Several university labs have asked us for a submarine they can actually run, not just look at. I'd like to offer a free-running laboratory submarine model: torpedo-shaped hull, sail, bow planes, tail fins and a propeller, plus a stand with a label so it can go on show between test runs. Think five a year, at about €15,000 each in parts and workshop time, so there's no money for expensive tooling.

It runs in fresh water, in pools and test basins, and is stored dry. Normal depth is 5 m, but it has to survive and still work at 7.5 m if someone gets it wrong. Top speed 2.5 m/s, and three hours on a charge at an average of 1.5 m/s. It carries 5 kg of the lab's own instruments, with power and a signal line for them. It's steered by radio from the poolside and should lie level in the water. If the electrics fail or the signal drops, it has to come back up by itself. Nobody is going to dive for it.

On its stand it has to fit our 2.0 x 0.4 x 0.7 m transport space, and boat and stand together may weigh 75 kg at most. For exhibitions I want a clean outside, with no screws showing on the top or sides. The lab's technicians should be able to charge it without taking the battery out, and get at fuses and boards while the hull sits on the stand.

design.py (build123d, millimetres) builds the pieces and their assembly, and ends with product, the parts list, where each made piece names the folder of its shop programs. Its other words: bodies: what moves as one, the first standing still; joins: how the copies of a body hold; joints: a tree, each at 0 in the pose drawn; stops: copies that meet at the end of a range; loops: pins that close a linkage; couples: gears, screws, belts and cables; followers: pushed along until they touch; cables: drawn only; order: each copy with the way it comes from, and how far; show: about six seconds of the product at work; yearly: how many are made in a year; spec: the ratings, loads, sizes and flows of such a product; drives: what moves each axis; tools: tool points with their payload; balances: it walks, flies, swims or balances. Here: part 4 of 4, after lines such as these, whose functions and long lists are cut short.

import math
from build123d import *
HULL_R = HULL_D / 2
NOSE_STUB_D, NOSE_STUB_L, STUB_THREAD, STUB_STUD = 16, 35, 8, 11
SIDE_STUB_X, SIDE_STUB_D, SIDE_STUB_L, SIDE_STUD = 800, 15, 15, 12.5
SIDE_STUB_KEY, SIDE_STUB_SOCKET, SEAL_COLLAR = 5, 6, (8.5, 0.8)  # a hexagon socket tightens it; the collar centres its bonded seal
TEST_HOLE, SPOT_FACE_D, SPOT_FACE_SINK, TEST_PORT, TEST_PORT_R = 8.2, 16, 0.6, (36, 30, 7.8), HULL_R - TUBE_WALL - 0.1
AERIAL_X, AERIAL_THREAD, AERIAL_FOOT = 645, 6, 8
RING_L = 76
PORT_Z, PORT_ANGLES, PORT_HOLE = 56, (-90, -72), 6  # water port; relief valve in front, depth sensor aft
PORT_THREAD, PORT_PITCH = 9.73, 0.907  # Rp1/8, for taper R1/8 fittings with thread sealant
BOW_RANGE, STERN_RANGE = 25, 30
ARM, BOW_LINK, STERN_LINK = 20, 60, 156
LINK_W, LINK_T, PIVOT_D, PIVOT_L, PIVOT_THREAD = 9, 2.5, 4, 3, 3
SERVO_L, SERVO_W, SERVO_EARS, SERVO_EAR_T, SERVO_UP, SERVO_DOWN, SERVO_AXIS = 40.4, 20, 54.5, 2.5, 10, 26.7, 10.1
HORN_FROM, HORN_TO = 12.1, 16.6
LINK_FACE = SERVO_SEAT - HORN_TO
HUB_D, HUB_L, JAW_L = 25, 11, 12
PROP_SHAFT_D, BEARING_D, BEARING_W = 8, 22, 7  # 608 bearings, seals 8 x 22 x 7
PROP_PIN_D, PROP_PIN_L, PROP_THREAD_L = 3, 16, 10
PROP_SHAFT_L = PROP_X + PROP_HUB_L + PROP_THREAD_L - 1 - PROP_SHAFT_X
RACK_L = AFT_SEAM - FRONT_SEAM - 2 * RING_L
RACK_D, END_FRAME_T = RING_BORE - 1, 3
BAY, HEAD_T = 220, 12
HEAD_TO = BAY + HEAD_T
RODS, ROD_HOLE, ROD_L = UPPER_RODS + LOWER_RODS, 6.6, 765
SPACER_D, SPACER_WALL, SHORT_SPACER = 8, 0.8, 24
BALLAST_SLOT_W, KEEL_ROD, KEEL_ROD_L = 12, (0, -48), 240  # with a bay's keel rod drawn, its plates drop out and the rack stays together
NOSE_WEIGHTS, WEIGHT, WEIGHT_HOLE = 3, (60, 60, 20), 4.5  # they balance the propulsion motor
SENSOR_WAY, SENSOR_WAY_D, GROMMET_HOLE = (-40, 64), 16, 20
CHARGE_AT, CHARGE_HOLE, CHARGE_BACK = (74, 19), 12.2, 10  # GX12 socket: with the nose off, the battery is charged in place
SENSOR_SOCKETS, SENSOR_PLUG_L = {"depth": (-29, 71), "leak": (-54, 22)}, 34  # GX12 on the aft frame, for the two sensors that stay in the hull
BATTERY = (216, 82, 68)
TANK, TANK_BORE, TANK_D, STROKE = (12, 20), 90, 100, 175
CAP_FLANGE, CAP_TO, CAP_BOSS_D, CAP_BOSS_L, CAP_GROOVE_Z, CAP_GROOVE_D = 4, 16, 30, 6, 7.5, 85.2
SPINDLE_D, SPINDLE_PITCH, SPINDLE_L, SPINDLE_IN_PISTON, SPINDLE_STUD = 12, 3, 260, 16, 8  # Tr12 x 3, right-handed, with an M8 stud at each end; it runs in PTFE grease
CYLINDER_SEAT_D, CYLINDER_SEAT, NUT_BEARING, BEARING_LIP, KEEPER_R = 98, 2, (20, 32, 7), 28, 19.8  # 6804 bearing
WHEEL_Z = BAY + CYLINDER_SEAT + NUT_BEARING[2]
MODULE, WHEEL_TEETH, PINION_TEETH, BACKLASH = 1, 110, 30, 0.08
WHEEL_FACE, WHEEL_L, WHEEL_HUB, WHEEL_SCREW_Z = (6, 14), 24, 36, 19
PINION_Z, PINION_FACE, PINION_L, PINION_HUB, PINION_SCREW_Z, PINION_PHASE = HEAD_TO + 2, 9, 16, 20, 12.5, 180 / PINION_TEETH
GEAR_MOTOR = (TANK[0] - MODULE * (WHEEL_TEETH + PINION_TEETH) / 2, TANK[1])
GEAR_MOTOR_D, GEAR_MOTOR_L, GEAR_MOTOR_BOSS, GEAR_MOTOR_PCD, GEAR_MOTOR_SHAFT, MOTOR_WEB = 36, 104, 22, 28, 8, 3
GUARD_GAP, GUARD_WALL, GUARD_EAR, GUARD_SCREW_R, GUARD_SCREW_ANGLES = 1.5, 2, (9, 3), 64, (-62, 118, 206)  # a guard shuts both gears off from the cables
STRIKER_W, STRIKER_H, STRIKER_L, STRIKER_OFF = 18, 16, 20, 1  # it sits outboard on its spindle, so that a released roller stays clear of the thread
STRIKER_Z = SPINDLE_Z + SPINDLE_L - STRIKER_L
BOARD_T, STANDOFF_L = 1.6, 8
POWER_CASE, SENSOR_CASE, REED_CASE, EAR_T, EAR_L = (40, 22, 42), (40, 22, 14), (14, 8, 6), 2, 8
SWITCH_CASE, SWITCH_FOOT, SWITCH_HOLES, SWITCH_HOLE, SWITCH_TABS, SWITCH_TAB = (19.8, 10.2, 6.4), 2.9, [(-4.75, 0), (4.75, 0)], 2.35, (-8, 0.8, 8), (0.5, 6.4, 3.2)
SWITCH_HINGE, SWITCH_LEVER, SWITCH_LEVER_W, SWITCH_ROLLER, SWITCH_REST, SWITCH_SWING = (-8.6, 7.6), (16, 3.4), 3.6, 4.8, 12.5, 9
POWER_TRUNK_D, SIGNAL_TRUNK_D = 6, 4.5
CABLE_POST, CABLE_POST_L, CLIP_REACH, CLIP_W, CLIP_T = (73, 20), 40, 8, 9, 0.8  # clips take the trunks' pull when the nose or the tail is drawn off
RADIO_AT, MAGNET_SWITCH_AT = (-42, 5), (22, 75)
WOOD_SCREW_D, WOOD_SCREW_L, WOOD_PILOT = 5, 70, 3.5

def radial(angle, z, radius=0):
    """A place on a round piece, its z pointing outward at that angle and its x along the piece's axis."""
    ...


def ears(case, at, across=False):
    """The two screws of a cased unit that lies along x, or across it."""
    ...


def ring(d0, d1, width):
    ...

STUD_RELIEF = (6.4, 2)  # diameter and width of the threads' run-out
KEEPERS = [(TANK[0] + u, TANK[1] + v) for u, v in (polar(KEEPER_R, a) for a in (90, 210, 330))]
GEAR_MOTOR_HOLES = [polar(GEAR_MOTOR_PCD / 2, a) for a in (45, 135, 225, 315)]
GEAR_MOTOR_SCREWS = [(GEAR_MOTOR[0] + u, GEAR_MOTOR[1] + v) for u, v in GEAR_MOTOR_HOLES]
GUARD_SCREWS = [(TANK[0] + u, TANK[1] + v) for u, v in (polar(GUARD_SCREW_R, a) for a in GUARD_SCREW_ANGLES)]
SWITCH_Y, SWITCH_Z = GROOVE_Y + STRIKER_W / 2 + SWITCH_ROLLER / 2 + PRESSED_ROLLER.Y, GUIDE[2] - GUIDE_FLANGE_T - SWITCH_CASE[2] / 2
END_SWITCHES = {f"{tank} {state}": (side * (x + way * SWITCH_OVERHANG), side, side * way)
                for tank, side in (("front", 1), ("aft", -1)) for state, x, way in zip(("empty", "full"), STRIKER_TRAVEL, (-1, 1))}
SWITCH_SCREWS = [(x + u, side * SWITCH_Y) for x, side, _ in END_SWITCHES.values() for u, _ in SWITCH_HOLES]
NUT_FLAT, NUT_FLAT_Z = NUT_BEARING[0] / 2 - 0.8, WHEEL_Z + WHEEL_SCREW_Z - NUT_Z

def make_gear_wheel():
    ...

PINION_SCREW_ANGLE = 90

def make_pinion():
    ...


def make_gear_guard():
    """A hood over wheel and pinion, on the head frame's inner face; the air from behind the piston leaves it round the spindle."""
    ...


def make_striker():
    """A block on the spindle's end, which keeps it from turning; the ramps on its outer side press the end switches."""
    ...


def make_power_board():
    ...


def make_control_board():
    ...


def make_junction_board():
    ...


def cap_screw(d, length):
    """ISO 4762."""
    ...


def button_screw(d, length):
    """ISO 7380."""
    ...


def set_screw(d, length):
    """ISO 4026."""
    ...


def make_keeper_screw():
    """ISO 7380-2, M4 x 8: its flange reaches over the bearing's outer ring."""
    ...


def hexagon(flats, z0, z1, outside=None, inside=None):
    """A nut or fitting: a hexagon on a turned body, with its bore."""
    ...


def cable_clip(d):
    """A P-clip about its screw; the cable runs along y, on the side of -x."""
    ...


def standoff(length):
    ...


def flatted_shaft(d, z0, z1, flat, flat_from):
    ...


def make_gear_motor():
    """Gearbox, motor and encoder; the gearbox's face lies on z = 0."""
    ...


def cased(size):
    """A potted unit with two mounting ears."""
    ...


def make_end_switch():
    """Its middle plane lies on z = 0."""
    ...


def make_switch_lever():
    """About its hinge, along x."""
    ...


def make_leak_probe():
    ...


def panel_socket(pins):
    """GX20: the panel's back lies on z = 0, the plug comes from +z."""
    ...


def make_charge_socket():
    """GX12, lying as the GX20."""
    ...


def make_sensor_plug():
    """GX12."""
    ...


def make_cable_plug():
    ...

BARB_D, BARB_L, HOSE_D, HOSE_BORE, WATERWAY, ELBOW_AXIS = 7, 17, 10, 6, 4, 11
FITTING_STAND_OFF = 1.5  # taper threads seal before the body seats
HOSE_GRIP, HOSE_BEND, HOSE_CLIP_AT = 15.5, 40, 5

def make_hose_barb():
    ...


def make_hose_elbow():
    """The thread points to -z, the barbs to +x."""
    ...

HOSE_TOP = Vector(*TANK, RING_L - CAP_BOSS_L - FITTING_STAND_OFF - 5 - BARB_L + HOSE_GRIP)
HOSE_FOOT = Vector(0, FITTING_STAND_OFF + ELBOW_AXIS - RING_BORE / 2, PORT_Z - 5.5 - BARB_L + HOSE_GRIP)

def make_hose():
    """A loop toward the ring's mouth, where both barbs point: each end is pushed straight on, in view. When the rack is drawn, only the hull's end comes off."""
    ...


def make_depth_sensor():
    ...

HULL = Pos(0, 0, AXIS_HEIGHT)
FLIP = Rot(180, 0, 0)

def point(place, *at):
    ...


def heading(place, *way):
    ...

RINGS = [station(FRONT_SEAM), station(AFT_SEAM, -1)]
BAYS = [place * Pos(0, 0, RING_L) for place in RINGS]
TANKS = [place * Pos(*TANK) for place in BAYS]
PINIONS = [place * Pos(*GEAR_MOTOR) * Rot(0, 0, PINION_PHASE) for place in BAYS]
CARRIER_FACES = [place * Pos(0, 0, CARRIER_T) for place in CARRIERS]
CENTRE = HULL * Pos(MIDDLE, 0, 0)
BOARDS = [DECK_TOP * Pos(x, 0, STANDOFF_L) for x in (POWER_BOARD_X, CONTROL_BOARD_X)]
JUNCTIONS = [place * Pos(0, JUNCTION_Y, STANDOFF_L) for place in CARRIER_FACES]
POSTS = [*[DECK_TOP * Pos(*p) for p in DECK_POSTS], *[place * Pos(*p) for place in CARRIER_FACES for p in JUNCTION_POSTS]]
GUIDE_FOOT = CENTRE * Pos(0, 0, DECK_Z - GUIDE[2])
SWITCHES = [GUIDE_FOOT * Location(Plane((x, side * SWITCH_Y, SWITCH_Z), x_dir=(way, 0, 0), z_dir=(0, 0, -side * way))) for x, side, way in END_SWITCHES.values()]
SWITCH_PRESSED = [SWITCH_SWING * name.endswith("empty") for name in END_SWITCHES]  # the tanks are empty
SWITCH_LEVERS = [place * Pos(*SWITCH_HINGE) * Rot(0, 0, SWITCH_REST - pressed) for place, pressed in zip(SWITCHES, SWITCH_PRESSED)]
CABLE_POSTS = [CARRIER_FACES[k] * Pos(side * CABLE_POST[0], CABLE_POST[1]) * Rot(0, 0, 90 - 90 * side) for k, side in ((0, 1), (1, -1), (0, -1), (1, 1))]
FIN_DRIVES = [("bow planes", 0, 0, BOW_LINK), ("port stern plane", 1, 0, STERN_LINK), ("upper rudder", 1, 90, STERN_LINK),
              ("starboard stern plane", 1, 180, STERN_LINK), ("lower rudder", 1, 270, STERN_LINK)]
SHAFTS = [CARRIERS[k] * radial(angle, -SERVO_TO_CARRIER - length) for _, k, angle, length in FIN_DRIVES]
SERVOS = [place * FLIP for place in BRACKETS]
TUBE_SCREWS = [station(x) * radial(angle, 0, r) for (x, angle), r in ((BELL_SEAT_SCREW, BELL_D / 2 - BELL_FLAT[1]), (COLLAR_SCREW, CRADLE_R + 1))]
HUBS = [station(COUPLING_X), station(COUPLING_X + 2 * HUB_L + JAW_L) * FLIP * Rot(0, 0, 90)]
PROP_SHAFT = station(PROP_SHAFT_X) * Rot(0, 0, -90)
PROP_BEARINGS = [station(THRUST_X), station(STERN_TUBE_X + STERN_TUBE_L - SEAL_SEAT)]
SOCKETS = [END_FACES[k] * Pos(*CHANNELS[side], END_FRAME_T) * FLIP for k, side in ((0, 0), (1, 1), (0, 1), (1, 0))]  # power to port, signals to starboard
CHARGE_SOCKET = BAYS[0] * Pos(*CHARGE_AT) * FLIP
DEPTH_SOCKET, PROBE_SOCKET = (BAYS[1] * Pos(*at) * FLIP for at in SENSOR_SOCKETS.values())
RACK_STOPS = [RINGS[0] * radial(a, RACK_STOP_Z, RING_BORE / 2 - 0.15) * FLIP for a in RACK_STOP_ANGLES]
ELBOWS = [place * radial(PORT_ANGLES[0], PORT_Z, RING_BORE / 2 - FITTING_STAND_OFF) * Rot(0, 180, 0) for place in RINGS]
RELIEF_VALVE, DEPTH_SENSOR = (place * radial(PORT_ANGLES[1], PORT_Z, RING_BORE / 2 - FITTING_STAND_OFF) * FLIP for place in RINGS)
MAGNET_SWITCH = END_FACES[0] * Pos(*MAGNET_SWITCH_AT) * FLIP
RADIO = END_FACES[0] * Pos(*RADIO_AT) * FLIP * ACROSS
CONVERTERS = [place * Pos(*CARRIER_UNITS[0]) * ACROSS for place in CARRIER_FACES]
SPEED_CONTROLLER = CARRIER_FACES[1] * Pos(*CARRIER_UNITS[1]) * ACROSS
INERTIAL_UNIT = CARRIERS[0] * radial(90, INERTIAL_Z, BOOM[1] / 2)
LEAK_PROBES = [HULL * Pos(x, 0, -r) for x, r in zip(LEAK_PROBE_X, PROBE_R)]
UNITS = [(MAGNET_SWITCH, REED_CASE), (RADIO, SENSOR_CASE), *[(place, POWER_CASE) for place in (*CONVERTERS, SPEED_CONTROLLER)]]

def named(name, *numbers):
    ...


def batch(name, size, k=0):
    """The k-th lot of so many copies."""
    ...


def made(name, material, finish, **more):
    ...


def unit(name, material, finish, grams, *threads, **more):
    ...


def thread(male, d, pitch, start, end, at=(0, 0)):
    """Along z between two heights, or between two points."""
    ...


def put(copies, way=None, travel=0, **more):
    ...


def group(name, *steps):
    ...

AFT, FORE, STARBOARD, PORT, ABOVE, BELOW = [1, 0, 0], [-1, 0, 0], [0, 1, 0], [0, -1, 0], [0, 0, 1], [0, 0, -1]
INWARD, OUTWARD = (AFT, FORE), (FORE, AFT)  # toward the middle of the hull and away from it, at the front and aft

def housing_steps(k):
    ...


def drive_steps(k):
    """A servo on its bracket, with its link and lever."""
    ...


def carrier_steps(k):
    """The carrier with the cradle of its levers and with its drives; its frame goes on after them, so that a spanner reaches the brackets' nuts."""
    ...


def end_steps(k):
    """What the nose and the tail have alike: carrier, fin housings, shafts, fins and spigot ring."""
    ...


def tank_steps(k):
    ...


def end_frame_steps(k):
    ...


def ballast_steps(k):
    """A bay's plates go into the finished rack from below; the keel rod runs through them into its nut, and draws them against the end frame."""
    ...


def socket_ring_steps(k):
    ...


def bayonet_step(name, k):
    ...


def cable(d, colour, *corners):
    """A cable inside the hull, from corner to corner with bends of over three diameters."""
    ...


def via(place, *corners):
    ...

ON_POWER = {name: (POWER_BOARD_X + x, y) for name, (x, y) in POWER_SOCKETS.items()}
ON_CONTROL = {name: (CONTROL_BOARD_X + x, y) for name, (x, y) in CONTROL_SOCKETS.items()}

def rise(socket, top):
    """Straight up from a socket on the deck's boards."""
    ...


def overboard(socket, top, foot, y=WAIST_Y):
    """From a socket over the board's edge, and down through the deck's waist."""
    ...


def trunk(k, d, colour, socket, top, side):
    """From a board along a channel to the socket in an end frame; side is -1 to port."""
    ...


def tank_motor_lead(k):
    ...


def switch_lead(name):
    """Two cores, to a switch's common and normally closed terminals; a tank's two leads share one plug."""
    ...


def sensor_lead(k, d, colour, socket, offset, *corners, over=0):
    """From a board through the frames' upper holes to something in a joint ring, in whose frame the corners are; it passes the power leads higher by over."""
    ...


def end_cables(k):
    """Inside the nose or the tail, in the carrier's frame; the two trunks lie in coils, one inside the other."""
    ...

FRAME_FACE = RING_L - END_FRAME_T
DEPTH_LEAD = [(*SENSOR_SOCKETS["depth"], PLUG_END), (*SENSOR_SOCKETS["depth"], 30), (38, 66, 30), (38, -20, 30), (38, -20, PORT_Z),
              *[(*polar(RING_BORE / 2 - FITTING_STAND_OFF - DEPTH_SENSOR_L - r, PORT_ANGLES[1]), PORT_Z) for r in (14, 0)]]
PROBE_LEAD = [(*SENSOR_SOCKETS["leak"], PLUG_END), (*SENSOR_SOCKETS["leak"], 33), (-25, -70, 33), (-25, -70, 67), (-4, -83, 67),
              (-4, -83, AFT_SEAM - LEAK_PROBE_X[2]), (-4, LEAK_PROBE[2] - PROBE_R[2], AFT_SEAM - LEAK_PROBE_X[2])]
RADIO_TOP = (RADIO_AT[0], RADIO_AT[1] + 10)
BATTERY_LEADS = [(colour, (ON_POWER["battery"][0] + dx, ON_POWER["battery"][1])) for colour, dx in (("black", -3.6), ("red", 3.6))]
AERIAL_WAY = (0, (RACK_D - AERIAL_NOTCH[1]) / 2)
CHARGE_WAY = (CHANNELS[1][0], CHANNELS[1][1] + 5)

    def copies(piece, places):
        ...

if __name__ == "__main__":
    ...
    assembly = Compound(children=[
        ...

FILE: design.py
        *copies(ring(23.9, *NUT_BEARING[1:]), [place * Pos(0, 0, BAY + CYLINDER_SEAT) for place in TANKS]),  # Nut bearing outer
        *copies(make_keeper_screw(), [place * Pos(*p, BAY + CYLINDER_SEAT) * FLIP for place in BAYS for p in KEEPERS]),  # Keeper screw
        *copies(make_gear_wheel(), [place * Pos(0, 0, WHEEL_Z) for place in TANKS]),  # Gear wheel
        *copies(set_screw(4, 8), [place * radial(90, WHEEL_Z + WHEEL_SCREW_Z, NUT_FLAT + 8) for place in TANKS]),  # Wheel screw
        *copies(make_gear_motor(), [place * Pos(*GEAR_MOTOR, HEAD_TO - MOTOR_WEB) for place in BAYS]),  # Gear motor
        *copies(flatted_shaft(GEAR_MOTOR_SHAFT, -7, 20, 3, 5), [place * Pos(0, 0, HEAD_TO - MOTOR_WEB) * Rot(0, 0, PINION_SCREW_ANGLE) for place in PINIONS]),  # Gear motor shaft
        *copies(button_screw(3, 8), [place * Pos(*p, HEAD_TO) for place in BAYS for p in GEAR_MOTOR_SCREWS]),  # Gear motor screw
        *copies(make_pinion(), [place * Pos(0, 0, PINION_Z) for place in PINIONS]),  # Pinion
        *copies(set_screw(4, 6), [place * radial(PINION_SCREW_ANGLE, PINION_Z + PINION_SCREW_Z, 3 + 6) for place in PINIONS]),  # Pinion screw
        *copies(make_striker(), [place * Pos(0, 0, STRIKER_Z) for place in TANKS]),  # Striker
        *copies(set_screw(4, 4), [place * radial(-90, STRIKER_Z + STRIKER_L / 2, SPINDLE_STUD / 2 + 4) for place in TANKS]),  # Striker screw
        *copies(make_gear_guard(), [place * Pos(0, 0, HEAD_TO) for place in BAYS]),  # Gear guard
        *copies(button_screw(3, 8), [place * Pos(*p, HEAD_TO + GUARD_EAR[1]) for place in BAYS for p in GUARD_SCREWS]),  # Guard screw
        *copies(make_hose_elbow(), ELBOWS),  # Hose elbow
        *copies(make_hose_barb(), [place * Pos(0, 0, -CAP_BOSS_L - FITTING_STAND_OFF) * FLIP for place in TANKS]),  # Hose barb
        *copies(make_hose(), RINGS),  # Hose
        *copies(ring(HOSE_D - 0.4, HOSE_D + 0.8, 6), [place * Pos(end) * FLIP * Pos(0, 0, HOSE_CLIP_AT) for place in RINGS for end in (HOSE_FOOT, HOSE_TOP)]),  # Hose clip

        BOARDS[0] * make_power_board(),  # Power board-1
        BOARDS[1] * make_control_board(),  # Control board-1
        *copies(make_junction_board(), JUNCTIONS),  # Junction board
        *copies(standoff(STANDOFF_L), POSTS),  # Standoff
        *copies(button_screw(3, 6), [place * Pos(0, 0, STANDOFF_L + BOARD_T) for place in POSTS]),  # Board screw
        *copies(make_end_switch(), SWITCHES),  # End switch
        *copies(make_switch_lever(), SWITCH_LEVERS),  # Switch lever
        *copies(cap_screw(2, 12), [GUIDE_FOOT * Pos(*p, SWITCH_Z - SWITCH_CASE[2] / 2) * FLIP for p in SWITCH_SCREWS]),  # Switch screw
        MAGNET_SWITCH * cased(REED_CASE),  # Magnet switch-1
        RADIO * cased(SENSOR_CASE),  # Radio-1
        INERTIAL_UNIT * cased(SENSOR_CASE),  # Inertial unit-1
        *copies(cased(POWER_CASE), CONVERTERS),  # Servo converter
        SPEED_CONTROLLER * cased(POWER_CASE),  # Speed controller-1
        *copies(make_leak_probe(), LEAK_PROBES),  # Leak probe
        *copies(button_screw(3, 6), [place * Pos(*p, EAR_T) for place, case in UNITS for p in ears(case, (0, 0))]),  # Unit screw
        DEPTH_SENSOR * make_depth_sensor(),  # Depth sensor-1
        DEPTH_SOCKET * make_charge_socket(),  # Depth socket-1
        PROBE_SOCKET * make_charge_socket(),  # Probe socket-1
        *copies(hexagon(14, 0, 2, inside=[(12, 0), (12, 2)]), [place * Pos(0, 0, END_FRAME_T) for place in (DEPTH_SOCKET, PROBE_SOCKET)]),  # Sensor socket nut
        DEPTH_SOCKET * make_sensor_plug(),  # Depth plug-1
        PROBE_SOCKET * make_sensor_plug(),  # Probe plug-1
        *copies(panel_socket(4), SOCKETS[:2]),  # Power socket
        *copies(panel_socket(8), SOCKETS[2:]),  # Signal socket
        *copies(hexagon(23, 0, 2, inside=[(20, 0), (20, 2)]), [place * Pos(0, 0, END_FRAME_T) * Rot(0, 0, 30) for place in SOCKETS]),  # Socket nut
        CHARGE_SOCKET * make_charge_socket(),  # Charge socket-1
        CHARGE_SOCKET * Pos(0, 0, END_FRAME_T) * hexagon(14, 0, 2, inside=[(12, 0), (12, 2)]),  # Charge socket nut-1
        *copies(standoff(CABLE_POST_L), CABLE_POSTS),  # Cable post
        *copies(cable_clip(POWER_TRUNK_D), [place * Pos(0, 0, CABLE_POST_L) for place in CABLE_POSTS[:2]]),  # Power clip
        *copies(cable_clip(SIGNAL_TRUNK_D), [place * Pos(0, 0, CABLE_POST_L) for place in CABLE_POSTS[2:]]),  # Signal clip
        *copies(button_screw(3, 6), [place * Pos(0, 0, CABLE_POST_L + 2 * CLIP_T) for place in CABLE_POSTS]),  # Clip screw
        *copies(make_cable_plug(), SOCKETS[:2]),  # Power plug
        *copies(make_cable_plug(), SOCKETS[2:]),  # Signal plug
    ])

YELLOW, ALUMINIUM, SHEET_ALUMINIUM, STAINLESS, BRASS = "#f2a900 paint", "aluminium 6061-T6", "aluminium 5052-H32", "stainless steel 304", "brass C360"
SERVO = "digital servo of standard size, metal gears, 3.2 N m at 7.4 V, with an aluminium horn of 20"
MAIN_MOTOR = "brushless DC motor 57 mm, 24 V 150 W, 0.6 N m, 2400 rpm, Hall sensors"
TANK_MOTOR = "DC motor 12 V with 27:1 planetary gearbox and encoder, 36 across, 200 rpm, 0.9 N m"
END_SWITCH = "subminiature microswitch 19.8 x 10.2 x 6.4 with roller lever, changeover, 5 A, solder terminals"
COUPLING = "jaw coupling 25 x 34, bores 8 and 8"
PIPE_THREAD = thread(True, PORT_THREAD, PORT_PITCH, 0, -8)
SENSOR_PINS = [("Depth", 3), ("Probe", 4)]
FIN_BODIES = [["Cross shaft-1", *batch("Bow plane", 2)], *[[f"Fin shaft-{n}", f"Tail fin-{n}"] for n in (1, 2, 3, 4)]]
FIN_RANGES = [BOW_RANGE, *[STERN_RANGE] * 4]
FIN_AXES = [STARBOARD, STARBOARD, ABOVE, STARBOARD, ABOVE]
ENDS, SHELL_FRAMES = ("front", "aft"), ("Bow frame-1", "Stern frame-1")

product = {
    "name": "Laboratory submarine model",
    "yearly": 5,
    "pieces": {
        **made("Base", "plywood", "mahogany"), **made("Upright", "plywood", "mahogany"), **made("Felt pad", "felt", "black felt"),
        **made("Placard", "acrylic", "white plastic"),
        **made("Middle tube", ALUMINIUM, YELLOW), **made("Test port", BRASS, "brass", threads=[thread(False, STUB_THREAD, 1.25, 0, -TEST_PORT[2])]),
        **made("Nose shell", SHEET_ALUMINIUM, YELLOW), **made("Tail shell", SHEET_ALUMINIUM, YELLOW), **made("Sail", "PA12", YELLOW),
        **made("Tail former", "PA12", "white plastic"), **made("Bow pad", "PA12", "white plastic"),
        **made("Nose insert", BRASS, "brass", threads=[thread(False, STUB_THREAD, 1.25, 0.2, STUB_STUD + 2)]),
        **made("Nose stub", BRASS, YELLOW, threads=[thread(True, STUB_THREAD, 1.25, -STUD_RELIEF[1], -STUB_STUD)]),
        **made("Side stub", BRASS, YELLOW, threads=[thread(True, STUB_THREAD, 1.25, -SEAL_COLLAR[1] - STUD_RELIEF[1], -SIDE_STUD)]),
        **made("Vent cap", "PA12", YELLOW),
        **made("Socket ring", ALUMINIUM, "black anodised aluminium"), **made("Spigot ring", ALUMINIUM, "black anodised aluminium"), **made("Rail", ALUMINIUM, "grey anodised aluminium"),
        **made("Bow plane", "PA12", YELLOW), **made("Tail fin", "PA12", YELLOW),
        **made("Cross shaft", "stainless steel 420", "stainless steel"), **made("Fin shaft", "stainless steel 420", "stainless steel"),
        **made("Fin housing", BRASS, "brass"), **made("Lever", ALUMINIUM, "aluminium"), **made("Bow link", "brass C260", "brass"), **made("Stern link", "brass C260", "brass"),
        **made("Servo bracket", STAINLESS, "stainless steel"), **made("Bow frame", ALUMINIUM, "aluminium"), **made("Stern frame", ALUMINIUM, "aluminium"),
        **made("Carrier", STAINLESS, "stainless steel"), **made("Nut strip", STAINLESS, "stainless steel"),
        **made("Bow cradle", "PA12", "white plastic"), **made("Stern cradle", "PA12", "white plastic"),
        **made("Motor bell", ALUMINIUM, "aluminium"), **made("Stern tube", ALUMINIUM, "aluminium"), **made("Stern socket", ALUMINIUM, "aluminium"),
        **made("Propeller shaft", "stainless steel 420", "stainless steel", threads=[thread(True, PROP_SHAFT_D, 1.25, PROP_SHAFT_L, PROP_SHAFT_L - PROP_THREAD_L - 2)]),
        **made("Propeller", "PA12", "#0c0c0e plastic"), **made("Propeller nut", BRASS, YELLOW, threads=[thread(False, PROP_SHAFT_D, 1.25, 0, PROP_THREAD_L)]),
        **made("Front frame", STAINLESS, "stainless steel"), **made("Aft frame", STAINLESS, "stainless steel"), **made("Head frame", ALUMINIUM, "aluminium"),
        **made("Bay spacer", STAINLESS, "stainless steel"), **made("Short spacer", STAINLESS, "stainless steel"),
        **made("Tray spacer", STAINLESS, "stainless steel"), **made("Long spacer", STAINLESS, "stainless steel"), **made("Handle", STAINLESS, "stainless steel"),
        **made("Ballast plate", "mild steel S235", "zinc steel"), **made("Trim plate", "mild steel S235", "zinc steel"), **made("Nose weight", BRASS, "brass"),
        **made("Battery tray", SHEET_ALUMINIUM, "aluminium"), **made("Deck", SHEET_ALUMINIUM, "aluminium"), **made("Spindle guide", "acetal (POM)", "white plastic"),
        **made("Cylinder", ALUMINIUM, "aluminium"), **made("Tank cap", ALUMINIUM, "aluminium"), **made("Piston", "acetal (POM)", "white plastic"),
        **made("Spindle nut", "phosphor bronze", "bronze"), **made("Gear wheel", ALUMINIUM, "aluminium"), **made("Pinion", BRASS, "brass"), **made("Striker", BRASS, "brass"),
        **made("Gear guard", "PA12", "white plastic"),
        **made("Power board", "FR4", "green plastic"), **made("Control board", "FR4", "green plastic"), **made("Junction board", "FR4", "green plastic"),

        "Wood dowel": unit("wood dowel 10x50, beech", "beech", "beech", 2.8),
        "Wood screw": {"bought": f"WOOD {WOOD_SCREW_D}x{WOOD_SCREW_L}"},
        "Joint O-ring": unit("O-ring 178x3.5, NBR 50 Shore A", "rubber NBR", "black rubber", 6.5),
        "Tube O-ring": {"bought": "ORING 25x2", "material": "rubber NBR"},
        "Shaft O-ring": {"bought": "ORING 5.8x1.2", "material": "rubber NBR"},
        "Tank O-ring": {"bought": "ORING 85x3", "material": "rubber NBR"},
        "Locking screw": {"bought": "ISO4026 M4x10", "material": "stainless steel 316"},
        "Drive pin": {"bought": "ISO2338 3x16", "material": "stainless steel 316"},
        "Carrier dowel": {"bought": "ISO2338 4x10"}, "Rail dowel": {"bought": "ISO2338 4x10"},
        "Stop pin": {"bought": "ISO2338 4x8", "material": "stainless steel 316"}, "Ring dowel": {"bought": "ISO2338 4x8", "material": "stainless steel 316"},
        "Cradle screw": {"bought": "ISO4762 M3x12", "material": "stainless steel 316"}, "Cradle nut": {"bought": "ISO10511 M3", "material": "stainless steel 316"},
        "Bell screw": {"bought": "ISO4762 M3x8"}, "Tube screw": {"bought": "ISO7380 M4x8"}, "Collar screw": {"bought": "ISO7380 M4x12"},
        "Tray screw": {"bought": "ISO7380 M4x10"}, "Striker screw": {"bought": "ISO4026 M4x4"}, "Keel rod": {"bought": f"ROD M6x{KEEL_ROD_L}"}, "Keel nut": {"bought": "ISO7040 M6"},
        "Lever screw": {"bought": "ISO4762 M5x8"}, "Coupling screw": {"bought": "ISO4026 M4x8"}, "Wheel screw": {"bought": "ISO4026 M4x8"}, "Pinion screw": {"bought": "ISO4026 M4x6"},
        "Servo screw": {"bought": "ISO7380 M4x10"}, "Bracket nut": {"bought": "ISO10511 M3"}, "Gear motor screw": {"bought": "ISO7380 M3x8"},
        "Board screw": {"bought": "ISO7380 M3x6"}, "Unit screw": {"bought": "ISO7380 M3x6"}, "Clip screw": {"bought": "ISO7380 M3x6"},
        "Clinch nut": {"bought": "CLINCH M3"}, "Aerial nut": {"bought": "ISO4035 M6"},
        "Bracket screw": {"bought": "ISO4762 M3x12"}, "Carrier screw": {"bought": "ISO4762 M4x10"}, "Motor screw": {"bought": "ISO4762 M4x16"},
        "Rail screw": {"bought": "ISO4762 M5x12"}, "Guide screw": {"bought": "ISO7380 M3x12"}, "Weight screw": {"bought": "ISO4762 M4x65"},
        "Rack rod": {"bought": f"ROD M6x{ROD_L}"}, "Rod nut": {"bought": "ISO7040 M6"}, "Stop screw": {"bought": "ISO4017 M6x8", "material": "stainless steel 316"},
        "Guard screw": {"bought": "ISO7380 M3x8"}, "Switch screw": {"bought": "ISO4762 M2x12"},
        **{f"Shaft bearing {race}": {"bought": "BEARING 608", "material": "stainless steel 420"} for race in ("inner", "outer")},
        "Nut bearing inner": {"bought": "BEARING 6804"}, "Nut bearing outer": {"bought": "BEARING 6804"},
        "Bonded seal": unit("bonded seal M8, stainless with NBR lip", STAINLESS, "stainless steel", 0.7),
        "Bush": unit("flanged plain bush 6x8x8, polymer", "acetal (POM)", "#d9d2a8 plastic", 0.3),
        "Sleeve bush": unit("plain bush 6x8x6, polymer", "acetal (POM)", "#d9d2a8 plastic", 0.2),
        "Keeper screw": unit("flanged button head screw ISO 7380-2 M4x8", STAINLESS, "stainless steel", 1.4, thread(True, 4, 0.7, 0, -8)),
        "Link screw": unit("shoulder screw 4x3, M3", STAINLESS, "stainless steel", 1.3, thread(True, PIVOT_THREAD, 0.5, 0, -4)),
        "Servo": unit(SERVO, "PA6-GF30", "black plastic", 63),
        "Servo horn": unit(SERVO, ALUMINIUM, "aluminium", 4, thread(False, PIVOT_THREAD, 0.5, HORN_TO, HORN_FROM, (0, -ARM))),
        "Propulsion motor": unit(MAIN_MOTOR, ALUMINIUM, "black paint", 985), "Motor shaft": unit(MAIN_MOTOR, "steel C45", "steel", 15),
        "Coupling hub": unit(COUPLING + ", hub", ALUMINIUM, "aluminium", 15, thread(False, 4, 0.7, (HUB_D / 2, 0, HUB_L / 2), (PROP_SHAFT_D / 2, 0, HUB_L / 2))),
        "Coupling spider": unit(COUPLING + ", spider 92 Shore A", "TPU", "red plastic", 3),
        "Lead grommet": unit("open grommet for a hole of 8 in a panel of 4, bore 5", "rubber EPDM", "black rubber", 0.4),
        "Frame grommet": unit("rubber grommet for a 20 mm hole, 20 x 15, 3 mm panel", "rubber", "black rubber", 2.2, flexible=True),
        # the room between the two lips is packed with waterproof grease
        "Shaft seal": unit("pressure shaft seal 8x22x7, FKM, short supported lip, 5 bar at 3000 rpm, stainless spring", "rubber FKM", "black rubber", 4),
        "Shaft circlip": unit("external circlip DIN 471 8x0.8", "spring steel", "blackened steel", 0.2, flexible=True),
        "Bore circlip": unit("internal circlip DIN 472 22x1", "spring steel", "blackened steel", 1.1, flexible=True),
        "Spindle": unit("rolled trapezoidal spindle Tr12x3, 260 long, stainless, with M8 ends", STAINLESS, "stainless steel", 165,
                        thread(True, SPINDLE_STUD, 1.25, SPINDLE_IN_PISTON, 0), thread(True, SPINDLE_STUD, 1.25, SPINDLE_L - STRIKER_L, SPINDLE_L)),
        "Gear motor": unit(TANK_MOTOR, "mild steel S235", "zinc steel", 379, *[thread(False, 3, 0.5, 0, -7, at) for at in GEAR_MOTOR_HOLES]),
        "Gear motor shaft": unit(TANK_MOTOR, "steel C45", "steel", 11),
        "Hose elbow": unit("hose fitting, elbow R1/8 x 6, stainless", "stainless steel 316", "stainless steel", 20, PIPE_THREAD),
        "Hose barb": unit("hose fitting R1/8 x 6, stainless", "stainless steel 316", "stainless steel", 10.4, PIPE_THREAD),
        "Relief valve": unit("pressure relief valve, cartridge R1/8, opens outward at 0.3 bar", "stainless steel 316", "stainless steel", 4, PIPE_THREAD),
        "Hose": unit("braided EPDM hose 6 x 10", "rubber EPDM", "black rubber", 12),
        "Hose clip": unit("spring band hose clip 10, stainless", STAINLESS, "stainless steel", 1, flexible=True),
        "Battery": unit("LiFePO4 battery 25.6 V 10 Ah, with protection circuit, thermistor and a plugged charge lead fused at 5 A", "PVC", "#24508f plastic", 2300),
        "Battery strap": unit("hook-and-loop strap 20 wide", "fabric", "black fabric", 6, flexible=True),
        "Standoff": unit("hexagon standoff M3x8, male-female", BRASS, "brass", 1.7, thread(True, 3, 0.5, 0, -6), thread(False, 3, 0.5, STANDOFF_L, 2)),
        "Cable post": unit("hexagon standoff M3x40, male-female", BRASS, "brass", 8.6, thread(True, 3, 0.5, 0, -6), thread(False, 3, 0.5, CABLE_POST_L, CABLE_POST_L - 6)),
        "Power clip": unit("nylon cable clamp for a cable of 6, M3", "PA6", "white plastic", 0.4), "Signal clip": unit("nylon cable clamp for a cable of 4.5, M3", "PA6", "white plastic", 0.4),
        "Aerial": unit("helical whip aerial 75 MHz, sealed M6 foot", "TPE", "black rubber", 14, thread(True, AERIAL_THREAD, 1, 0, -AERIAL_FOOT)),
        "Radio": unit("radio modem 75 MHz, 5 V, serial with 3.3 V levels", "ABS", "black plastic", 18),
        "Inertial unit": unit("inertial unit with magnetometer, 5 V, serial with 3.3 V levels", ALUMINIUM, "aluminium", 25),
        "Servo converter": unit("DC converter 24 V to 6 V 10 A, potted", ALUMINIUM, "aluminium", 70),
        "Speed controller": unit("brushless speed controller 12 to 36 V, limited to 10 A, reversing, Hall inputs", ALUMINIUM, "aluminium", 75),
        "End switch": unit(END_SWITCH, "PBT-GF30", "black plastic", 1.8), "Switch lever": unit(END_SWITCH, STAINLESS, "stainless steel", 0.3),
        "Magnet switch": unit("latching reed switch, 1 A", "ABS", "black plastic", 2),
        "Leak probe": unit("leak probe, two gilded combs", "FR4", "green plastic", 1),
        "Depth sensor": unit("pressure sensor 0 to 2 bar, 5 V, R1/8", "stainless steel 316", "stainless steel", 22, PIPE_THREAD),
        "Power socket": unit("circular connector GX20, 4 female contacts, 10 A, panel socket", "zinc", "chrome", 17, thread(True, 20, 1, 0, 13)),
        "Signal socket": unit("circular connector GX20, 8 female contacts, 5 A, panel socket", "zinc", "chrome", 17, thread(True, 20, 1, 0, 13)),
        "Socket nut": unit("circular connector GX20, nut M20x1", BRASS, "chrome", 2.5, thread(False, 20, 1, 0, 2)),
        "Charge socket": unit("circular connector GX12, 2 female contacts, 5 A, panel socket", "zinc", "chrome", 6, thread(True, 12, 1, 0, 9.5)),
        "Charge socket nut": unit("circular connector GX12, nut M12x1", BRASS, "chrome", 1, thread(False, 12, 1, 0, 2)),
        **{f"{name} socket": unit(f"circular connector GX12, {pins} female contacts, 5 A, panel socket", "zinc", "chrome", 6, thread(True, 12, 1, 0, 9.5)) for name, pins in SENSOR_PINS},
        **{f"{name} plug": unit(f"circular connector GX12, {pins} pins, 5 A, cable plug", "zinc", "chrome", 11, thread(False, 12, 1, 5.5, 10.1)) for name, pins in SENSOR_PINS},
        "Sensor socket nut": unit("circular connector GX12, nut M12x1", BRASS, "chrome", 1, thread(False, 12, 1, 0, 2)),
        "Power plug": unit("circular connector GX20, 4 pins, 10 A, cable plug", "zinc", "chrome", 32, thread(False, 20, 1, 6, 13)),
        "Signal plug": unit("circular connector GX20, 8 pins, 5 A, cable plug", "zinc", "chrome", 32, thread(False, 20, 1, 6, 13)),
    },
    "bodies": {
        "hull": ["Middle tube-1"],
        **{name: [*FIN_BODIES[k], f"Lever-{k + 1}", f"Lever screw-{k + 1}", f"Link screw-{2 * k + 1}"] for k, (name, *_) in enumerate(FIN_DRIVES)},
        **{f"{name} link": [f"Stern link-{k}" if k else "Bow link-1"] for k, (name, *_) in enumerate(FIN_DRIVES)},
        **{f"{name} horn": [f"Servo horn-{k + 1}", f"Link screw-{2 * k + 2}"] for k, (name, *_) in enumerate(FIN_DRIVES)},
        "propeller": ["Propeller shaft-1", "Propeller-1", "Propeller nut-1", "Drive pin-1", "Motor shaft-1", "Coupling spider-1",
                      *[copy for name in ("Coupling hub", "Coupling screw", "Shaft bearing inner", "Shaft circlip") for copy in batch(name, 2)]],
        **{f"{end} piston": [f"{name}-{k + 1}" for name in ("Piston", "Spindle", "Striker", "Striker screw")] + batch("Tank O-ring", 3, k)[1:] for k, end in enumerate(ENDS)},
        **{f"{end} nut": [f"{name}-{k + 1}" for name in ("Spindle nut", "Gear wheel", "Wheel screw", "Nut bearing inner")] for k, end in enumerate(ENDS)},
        **{f"{end} pinion": [f"{name}-{k + 1}" for name in ("Pinion", "Pinion screw", "Gear motor shaft")] for k, end in enumerate(ENDS)},
        **{f"{name} switch": [f"Switch lever-{n}"] for n, name in enumerate(END_SWITCHES, 1)},
    },
    "joins": [
        *[[f"Wood dowel-{n}", piece, "glue"] for n in (1, 2, 3, 4) for piece in ("Base-1", f"Upright-{(n + 1) // 2}")],
        *[[f"Felt pad-{n}", f"Upright-{n}", "glue"] for n in (1, 2)], *[["Middle tube-1", f"Felt pad-{n}", "rests"] for n in (1, 2)], ["Placard-1", "Base-1", "rests"],
        *[[copy, "Middle tube-1", "glue"] for copy in ("Sail-1", "Aerial-1", "Test port-1", "Leak probe-3", *batch("Socket ring", 2), *batch("Rail", 2), *batch("Ring dowel", 2))],
        *[[pin, f"Socket ring-{k + 1}", "press"] for k in (0, 1) for pin in (f"Stop pin-{k + 1}", *batch("Rail dowel", 2, k))],
        *[[copy, "Nose shell-1", "glue"] for copy in ("Spigot ring-1", "Ring dowel-3", "Leak probe-1", "Bow frame-1", "Nose insert-1", *batch("Bow pad", 2), *batch("Fin housing", 2))],
        *[[copy, "Tail shell-1", "glue"] for copy in ("Spigot ring-2", "Ring dowel-4", "Leak probe-2", "Stern frame-1", "Tail former-1", *named("Fin housing", 3, 4, 5, 6))],
        *[[f"Fin housing-{n}", f"Bow pad-{n}", "glue"] for n in (1, 2)], *[[copy, "Tail former-1", "glue"] for copy in ("Stern socket-1", *named("Fin housing", 3, 4, 5, 6))],
        *[[f"{bush}-{n}", f"Fin housing-{n}", "press"] for n in range(1, 7) for bush in ("Bush", "Sleeve bush")],
        *[[dowel, frame, "press"] for k, frame in enumerate(SHELL_FRAMES) for dowel in batch("Carrier dowel", 2, k)],
        # the port bow plane is set in hot-melt glue: hot water frees it, and the cross shaft can be drawn out to starboard
        *[[plane, "Cross shaft-1", "glue"] for plane in batch("Bow plane", 2)], *[[f"Tail fin-{n}", f"Fin shaft-{n}", "glue"] for n in (1, 2, 3, 4)],
        *[[nut, "Deck-1", "press"] for nut in batch("Clinch nut", 8)],
        ["Vent cap-1", "Side stub-1", "press"], ["Drive pin-1", "Propeller shaft-1", "press"], *[[copy, "Propeller shaft-1", "press"] for copy in batch("Shaft bearing inner", 2)],
        *[[copy, "Stern tube-1", "press"] for copy in (*batch("Shaft bearing outer", 2), *batch("Shaft seal", 2))],
        *[join for n in (1, 2) for join in ([f"Nut bearing inner-{n}", f"Spindle nut-{n}", "press"], [f"Nut bearing outer-{n}", f"Head frame-{n}", "press"],
                                            [f"Battery strap-{n}", "Battery-1", "tie"])],
        *[[clip, f"Hose-{k + 1}", "clamp"] for k in (0, 1) for clip in batch("Hose clip", 2, k)],
        *[[f"Hose-{n}", f"{fitting}-{n}", "press"] for n in (1, 2) for fitting in ("Hose barb", "Hose elbow")],
    ],

    "joints": [
        *[joint for (name, *_), shaft, servo, axis, swing in zip(FIN_DRIVES, SHAFTS, SERVOS, FIN_AXES, FIN_RANGES) for joint in (
            {"name": name, "type": "hinge", "on": "hull", "moves": name, "at": point(shaft), "axis": axis, "range": [-swing, swing]},
            {"name": f"{name} link", "type": "hinge", "on": name, "moves": f"{name} link", "at": point(shaft, 0, ARM, LINK_FACE - PIVOT_L / 2), "axis": axis},
            {"name": f"{name} horn", "type": "hinge", "on": "hull", "moves": f"{name} horn", "at": point(servo, 0, 0, SERVO_UP), "axis": axis})],
        {"name": "propeller", "type": "hinge", "on": "hull", "moves": "propeller", "at": point(PROP_BEARINGS[1]), "axis": AFT},
        *[joint for k, end in enumerate(ENDS) for joint in (
            {"name": f"{end} piston", "type": "slide", "on": "hull", "moves": f"{end} piston", "at": point(TANKS[k], 0, 0, CAP_TO), "axis": INWARD[k], "range": [0, STROKE]},
            {"name": f"{end} nut", "type": "hinge", "on": "hull", "moves": f"{end} nut", "at": point(TANKS[k], 0, 0, WHEEL_Z), "axis": INWARD[k]},
            {"name": f"{end} pinion", "type": "hinge", "on": "hull", "moves": f"{end} pinion", "at": point(PINIONS[k], 0, 0, HEAD_TO), "axis": INWARD[k]})],
        *[{"name": f"{name} switch", "type": "hinge", "on": "hull", "moves": f"{name} switch", "at": point(lever), "axis": heading(lever), "range": [pressed - SWITCH_SWING - 1, pressed]}
          for name, lever, pressed in zip(END_SWITCHES, SWITCH_LEVERS, SWITCH_PRESSED)],
    ],
    "followers": [{"joint": f"{name} switch", "between": [f"Switch lever-{n + 1}", f"Striker-{n // 2 + 1}"], "toward": 1} for n, name in enumerate(END_SWITCHES)],
    "loops": [{"between": [f"{name} link", f"{name} horn"], "at": point(shaft, length, ARM, LINK_FACE - PIVOT_L / 2), "axis": axis}
              for (name, _, _, length), shaft, axis in zip(FIN_DRIVES, SHAFTS, FIN_AXES)],
    "couples": [couple for k, end in enumerate(ENDS) for couple in (
        {"follows": f"{end} nut", "drive": f"{end} piston", "ratio": -360 / SPINDLE_PITCH, "between": [f"Spindle nut-{k + 1}", f"Spindle-{k + 1}"]},
        {"follows": f"{end} pinion", "drive": f"{end} nut", "ratio": -WHEEL_TEETH / PINION_TEETH, "between": [f"Pinion-{k + 1}", f"Gear wheel-{k + 1}"]})],
    "stops": [{"joint": f"{end} piston", "at": at, "between": [f"Piston-{k + 1}", f"{piece}-{k + 1}"]} for k, end in enumerate(ENDS) for at, piece in ((0, "Tank cap"), (STROKE, "Head frame"))],
    "drives": [
        *[{"joint": name, "by": [f"Servo-{k + 1}", f"Servo horn-{k + 1}"], "rated": 1.5, "peak": 2.6, "speed": 60} for k, (name, *_) in enumerate(FIN_DRIVES)],
        # 7.5 m of water and the rings' drag ask 680 N. Starting from rest, at a thread friction of 0.2, that takes 0.31 N m of the gear motor and the peak 0.45;
        # at its driver's limit of 1.64 A the motor gives 0.5 N m or more
        *[{"joint": f"{end} piston", "by": [f"Gear motor-{k + 1}", f"Gear motor shaft-{k + 1}"], "rated": 750, "peak": 1000, "speed": 2.5} for k, end in enumerate(ENDS)],
        {"joint": "propeller", "by": ["Propulsion motor-1", "Motor shaft-1"], "rated": 0.6, "peak": 0.8, "speed": 12000},
    ],
    # instruments take the place of the nose weights, on their four M4 threads and inside the trunks' coils, and of front ballast plates
    "tools": [{"on": "Carrier-1", "at": point(CARRIER_FACES[0], 0, 0, 55), "payload_kg": 5}],
    "balances": True,
    # Supply rails
    #   25.6 V, 20 A: battery, fuse F1 and main relay K1 on the power board; a magnet held to the hull closes or opens K1 and so stops every drive
    #   29.2 V, 3 A: charger, by the socket on the front frame straight to the battery's protection circuit
    #   25.6 V, 10 A: propeller rail behind relay K2 and fuse F4; on a leak, lost signal, low battery or too great a depth the controller drops K2 and empties the tanks
    #   25.6 V, 5 A each: nose trunk behind fuse F2, tail trunk behind F3; 25.6 V, 3 A: instruments behind F5, at the drive socket of the nose's junction board
    #   12 V, 4 A: converter U1 on the power board, behind fuse F6, by the link cable to the control board
    #   6 V, 10 A: a servo converter in the nose and one in the tail, each on its junction board
    #   5 V, 1 A and 3.3 V, 0.3 A: regulator U1 and the controller module on the control board
    # Loads and inputs
    #   propulsion motor, 7.5 A, with Hall sensors: speed controller, limited to 10 A; aft power trunk, tail junction board, drive leads, motor cable
    #   five servos, 1.9 A at rated torque and 3.2 A at stall, with their own position sensors: junction boards and leads with keyed plugs; pulses by the signal trunks
    #   two tank motors, limited to 1.64 A, with encoders: DRV8871 drivers U2 and U3; six-core motor leads. No brakes: the spindles lock themselves
    #   four end switches, normally closed, each in series with a tank motor and bridged by a diode for the way back: two-core leads to the control board.
    #   They stop a piston short of its stops without the controller, which reads them and zeroes its encoders there; radio modem: its own lead to the control board
    #   depth sensor and middle leak probe: pigtails with GX12 plugs to the aft frame, and leads from there to the control board
    #   inertial unit, instruments' signal (servo socket 2 in the nose), nose and tail leak probes: junction boards and signal trunks; aerial: coaxial lead to the radio modem
    "cables": [
        *[cable(3.5, colour, *overboard(at, 66, -15), point(CENTRE, at[0], -BATTERY[1] / 2, -15)) for colour, at in BATTERY_LEADS],
        trunk(0, POWER_TRUNK_D, "black", ON_POWER["nose"], 70, -1), trunk(1, POWER_TRUNK_D, "black", ON_POWER["tail"], 70, -1),
        trunk(0, SIGNAL_TRUNK_D, "grey", ON_CONTROL["nose"], 68, 1), trunk(1, SIGNAL_TRUNK_D, "grey", ON_CONTROL["tail"], 68, 1),
        cable(3.5, "grey", *rise(ON_POWER["link"], 66), *rise(ON_CONTROL["link"], 66)[::-1]),
        tank_motor_lead(0), tank_motor_lead(1), *[switch_lead(name) for name in END_SWITCHES],
        sensor_lead(1, 2.5, "blue", ON_CONTROL["depth"], (3, 3), (SENSOR_WAY[0] + 3, SENSOR_WAY[1] + 3, RING_L + 70), *[(*SENSOR_SOCKETS["depth"], RING_L + z) for z in (25, CHARGE_BACK)]),
        cable(2.5, "blue", *via(RINGS[1], *DEPTH_LEAD)),
        sensor_lead(0, 2.5, "grey", ON_CONTROL["radio"], (-3, 3), (RADIO_AT[0], 45, FRAME_FACE - 11), (RADIO_AT[0], RADIO_AT[1] + SENSOR_CASE[0] / 2, FRAME_FACE - 11), over=8),
        sensor_lead(0, 2, "white", ON_POWER["switch"], (3, 3), (*MAGNET_SWITCH_AT, FRAME_FACE - 14), (*MAGNET_SWITCH_AT, FRAME_FACE - REED_CASE[2])),
        sensor_lead(1, 1.6, "white", ON_CONTROL["leak"], (-3, -3), *[(*SENSOR_SOCKETS["leak"], RING_L + z) for z in (25, CHARGE_BACK)]), cable(1.6, "white", *via(RINGS[1], *PROBE_LEAD)),
        cable(3.5, "red", *via(CENTRE, (-80, BATTERY[1] / 2, -5), (-80, 58, -5)),
              *via(BAYS[0], (*CHARGE_WAY, HEAD_TO + SHORT_SPACER), (*CHARGE_WAY, BAY / 2), (*CHARGE_AT, 45), (*CHARGE_AT, CHARGE_BACK))),
        cable(2.5, "black", *via(HULL, (AERIAL_X, 0, HULL_R - AERIAL_FOOT), (AERIAL_X, *AERIAL_WAY)),
              *via(RINGS[0], (*AERIAL_WAY, 49), (*RADIO_TOP, 49), (*RADIO_TOP, FRAME_FACE - SENSOR_CASE[2]))),
        *end_cables(0), *end_cables(1),
    ],
    "order": [
        group("stand", put("Base-1"), put(batch("Wood dowel", 4), ABOVE, 25), put(batch("Upright", 2), ABOVE, 40), put(batch("Wood screw", 6), BELOW, 75), put(batch("Felt pad", 2), ABOVE, 90)),
        group("shaft", put("Propeller shaft-1"), put("Shaft circlip-2", FORE, 55), put(["Shaft bearing inner-1", "Shaft bearing outer-1"], FORE, 50), put("Shaft circlip-1", FORE, 45)),
        group("stern tube", put("Stern tube-1"), put("@shaft", FORE, 280), put("Bore circlip-1", FORE, 45), put(["Shaft bearing inner-2", "Shaft bearing outer-2"], AFT, 75),
              put("Shaft seal-1", AFT, 65), put("Shaft seal-2", AFT, 60), put("Coupling hub-2", FORE, 20), put("Coupling screw-2", heading(HUBS[1], 1, 0, 0), 15),
              put("Stern cradle-1", AFT, 150), put("Collar screw-1", heading(TUBE_SCREWS[1]), 15), put("Tube O-ring-1", AFT, 85), put("Tube O-ring-2", AFT, 80)),
        *[group(f"shell frame {k + 1}", put(frame), put(batch("Carrier dowel", 2, k), INWARD[k], 12)) for k, frame in enumerate(SHELL_FRAMES)],
        *[housing_steps(k) for k in range(6)], *[drive_steps(k) for k in range(5)], *[carrier_steps(k) for k in (0, 1)],
        *[group(f"tail fin {n}", put(f"Fin shaft-{n}"), put(f"Tail fin-{n}", heading(SHAFTS[n]), 55)) for n in (1, 2, 3, 4)],
        group("nose", put("Nose shell-1"), put("Nose insert-1", AFT, 370), put("Nose stub-1", FORE, 15), put(batch("Bow pad", 2), AFT, 200), *end_steps(0),
              *[put(weight, AFT, 150) for weight in batch("Nose weight", NOSE_WEIGHTS)], put(batch("Weight screw", 4), AFT, 150)),
        group("motor", put(["Propulsion motor-1", "Motor shaft-1"]), put("Coupling hub-1", AFT, 20), put("Coupling screw-1", heading(HUBS[0], 1, 0, 0), 15), put("Coupling spider-1", AFT, 15)),
        group("tail", put("Tail shell-1"), put("Tail former-1", FORE, 440), put("Stern socket-1", FORE, 430), *end_steps(1), put("@motor", FORE, 230), put(batch("Motor screw", 4), FORE, 200),
              put("Drive pin-1", heading(PROP_SHAFT, 0, 1, 0), 20), put("Propeller-1", AFT, 30), put("Propeller nut-1", AFT, 15)),
        *tank_steps(0), *tank_steps(1), end_frame_steps(0), end_frame_steps(1),
        group("battery", put("Battery tray-1"), put("Battery-1", ABOVE, 30), put(batch("Battery strap", 2), in_place="tied")),
        group("deck", put("Deck-1"), put(batch("Clinch nut", 8), BELOW, 5), put("Spindle guide-1", BELOW, 20), put(batch("Guide screw", 4), ABOVE, 15),
              *[put([f"End switch-{n}", f"Switch lever-{n}"], heading(place, 0, -1, 0), 25) for n, place in enumerate(SWITCHES, 1)],
              put(batch("Switch screw", 8), BELOW, 15), put(batch("Tray spacer", 2), ABOVE, 20)),
        group("rack", put("@aft frame"), put(batch("Rack rod", 4), FORE, 20), put("Handle-2", AFT, 20), put(batch("Rod nut", 4, 1), AFT, 20), put(batch("Bay spacer", 4, 1), FORE, RACK_L + 40),
              put("@tank 2", FORE, RACK_L + 40), put([*batch("Short spacer", 2, 1), *batch("Long spacer", 2)], FORE, RACK_L), put("@deck", FORE, RACK_L),
              put(batch("Short spacer", 2), FORE, RACK_L), put("@tank 1", FORE, RACK_L), put(batch("Bay spacer", 4), FORE, RACK_L),
              put("@front frame", FORE, 30), put("Handle-1", FORE, 20), put(batch("Rod nut", 4), FORE, 20),
              put(batch("Standoff", 8), ABOVE, 15), put(["Power board-1", "Control board-1"], ABOVE, 40), put(batch("Board screw", 8), ABOVE, 15),
              put("Hose barb-1", FORE, 15), put("Hose barb-2", AFT, 15), put("@battery", BELOW, 110), put(batch("Tray screw", 4), BELOW, 40), *ballast_steps(0), *ballast_steps(1)),
        *[group(f"hose {k + 1}", put(f"Hose-{k + 1}"), put(batch("Hose clip", 2, k), INWARD[k], 15)) for k in (0, 1)],
        socket_ring_steps(0), socket_ring_steps(1),
        group("boat", put("Middle tube-1"), put("Test port-1", path=[[0, 20, 0], [-460, 0, 0]]), put("@socket ring 1", FORE, 90), put("Ring dowel-1", BELOW, 12), put(batch("Rail", 2), AFT, 820),
              put("Leak probe-3", ABOVE, 10), put("@socket ring 2", AFT, 90), put("Ring dowel-2", BELOW, 12),
              put("Aerial-1", ABOVE, 15), put("Aerial nut-1", path=[[0, 0, -20], [-300, 0, 0]]), put("Sail-1", ABOVE, 160), put("Bonded seal-1", PORT, 10), put("Side stub-1", PORT, 15),
              *[put(copy, path=[[10 * v for v in heading(place)], [90 * v for v in OUTWARD[k]]])
                for copy, place, k in (("Hose elbow-1", ELBOWS[0], 0), ("Relief valve-1", RELIEF_VALVE, 0), ("Hose elbow-2", ELBOWS[1], 1), ("Depth sensor-1", DEPTH_SENSOR, 1))],
              put("@rack", FORE, 860), put(batch("Rail screw", 2), FORE, 95),
              *[put(f"Stop screw-{n}", path=[[10 * v for v in heading(place)], [60 * v for v in FORE]]) for n, place in enumerate(RACK_STOPS, 1)], put(["Depth plug-1", "Probe plug-1"], AFT, 90),
              *[step for k in (0, 1) for step in (put(f"@hose {k + 1}", OUTWARD[k], 90), put([f"Power plug-{k + 1}", f"Signal plug-{k + 1}"], OUTWARD[k], 90))],
              bayonet_step("tail", 1), bayonet_step("nose", 0), put(batch("Locking screw", 2), BELOW, 15), put("Vent cap-1", PORT, 10)),
        put("@stand"), put("Placard-1", ABOVE, 20), put("@boat", ABOVE, 110),
    ],
    "show": [
        {"move": {"front piston": STROKE, "aft piston": STROKE, "propeller": 720, "bow planes": -BOW_RANGE, "port stern plane": STERN_RANGE, "starboard stern plane": STERN_RANGE}, "seconds": 2, "steady": True},
        {"move": {"propeller": 1080, "bow planes": 0, "port stern plane": 0, "starboard stern plane": 0, "upper rudder": STERN_RANGE, "lower rudder": STERN_RANGE}, "seconds": 1, "steady": True},
        {"move": {"propeller": 1440, "upper rudder": -STERN_RANGE, "lower rudder": -STERN_RANGE}, "seconds": 1, "steady": True},
        {"move": {"front piston": 0, "aft piston": 0, "propeller": 2160, "bow planes": BOW_RANGE, "port stern plane": -STERN_RANGE, "starboard stern plane": -STERN_RANGE,
                  "upper rudder": 0, "lower rudder": 0}, "seconds": 2, "steady": True},
    ],
    "spec": {
        "grams": 65500,
        "volts": 25.6,
        "ip": 68,
        # lift on a plane at 2.5 m/s, the propeller's thrust, and the water's pressure at 7.5 m
        "loads": [{"on": "Bow plane-1", "newtons": 20, "way": ABOVE}, {"on": "Tail fin-1", "newtons": 20, "way": ABOVE},
                  {"on": "Propeller-1", "newtons": 40, "way": FORE}, {"in": "Cylinder-1", "bar": 0.75}],
        "flows": [{"of": "water", "bar": 0.75, "in": point(RINGS[k], 0, 2 - HULL_R, PORT_Z), "out": point(TANKS[k], 0, 0, CAP_TO - 3), "bore": 3} for k in (0, 1)],
    },
}
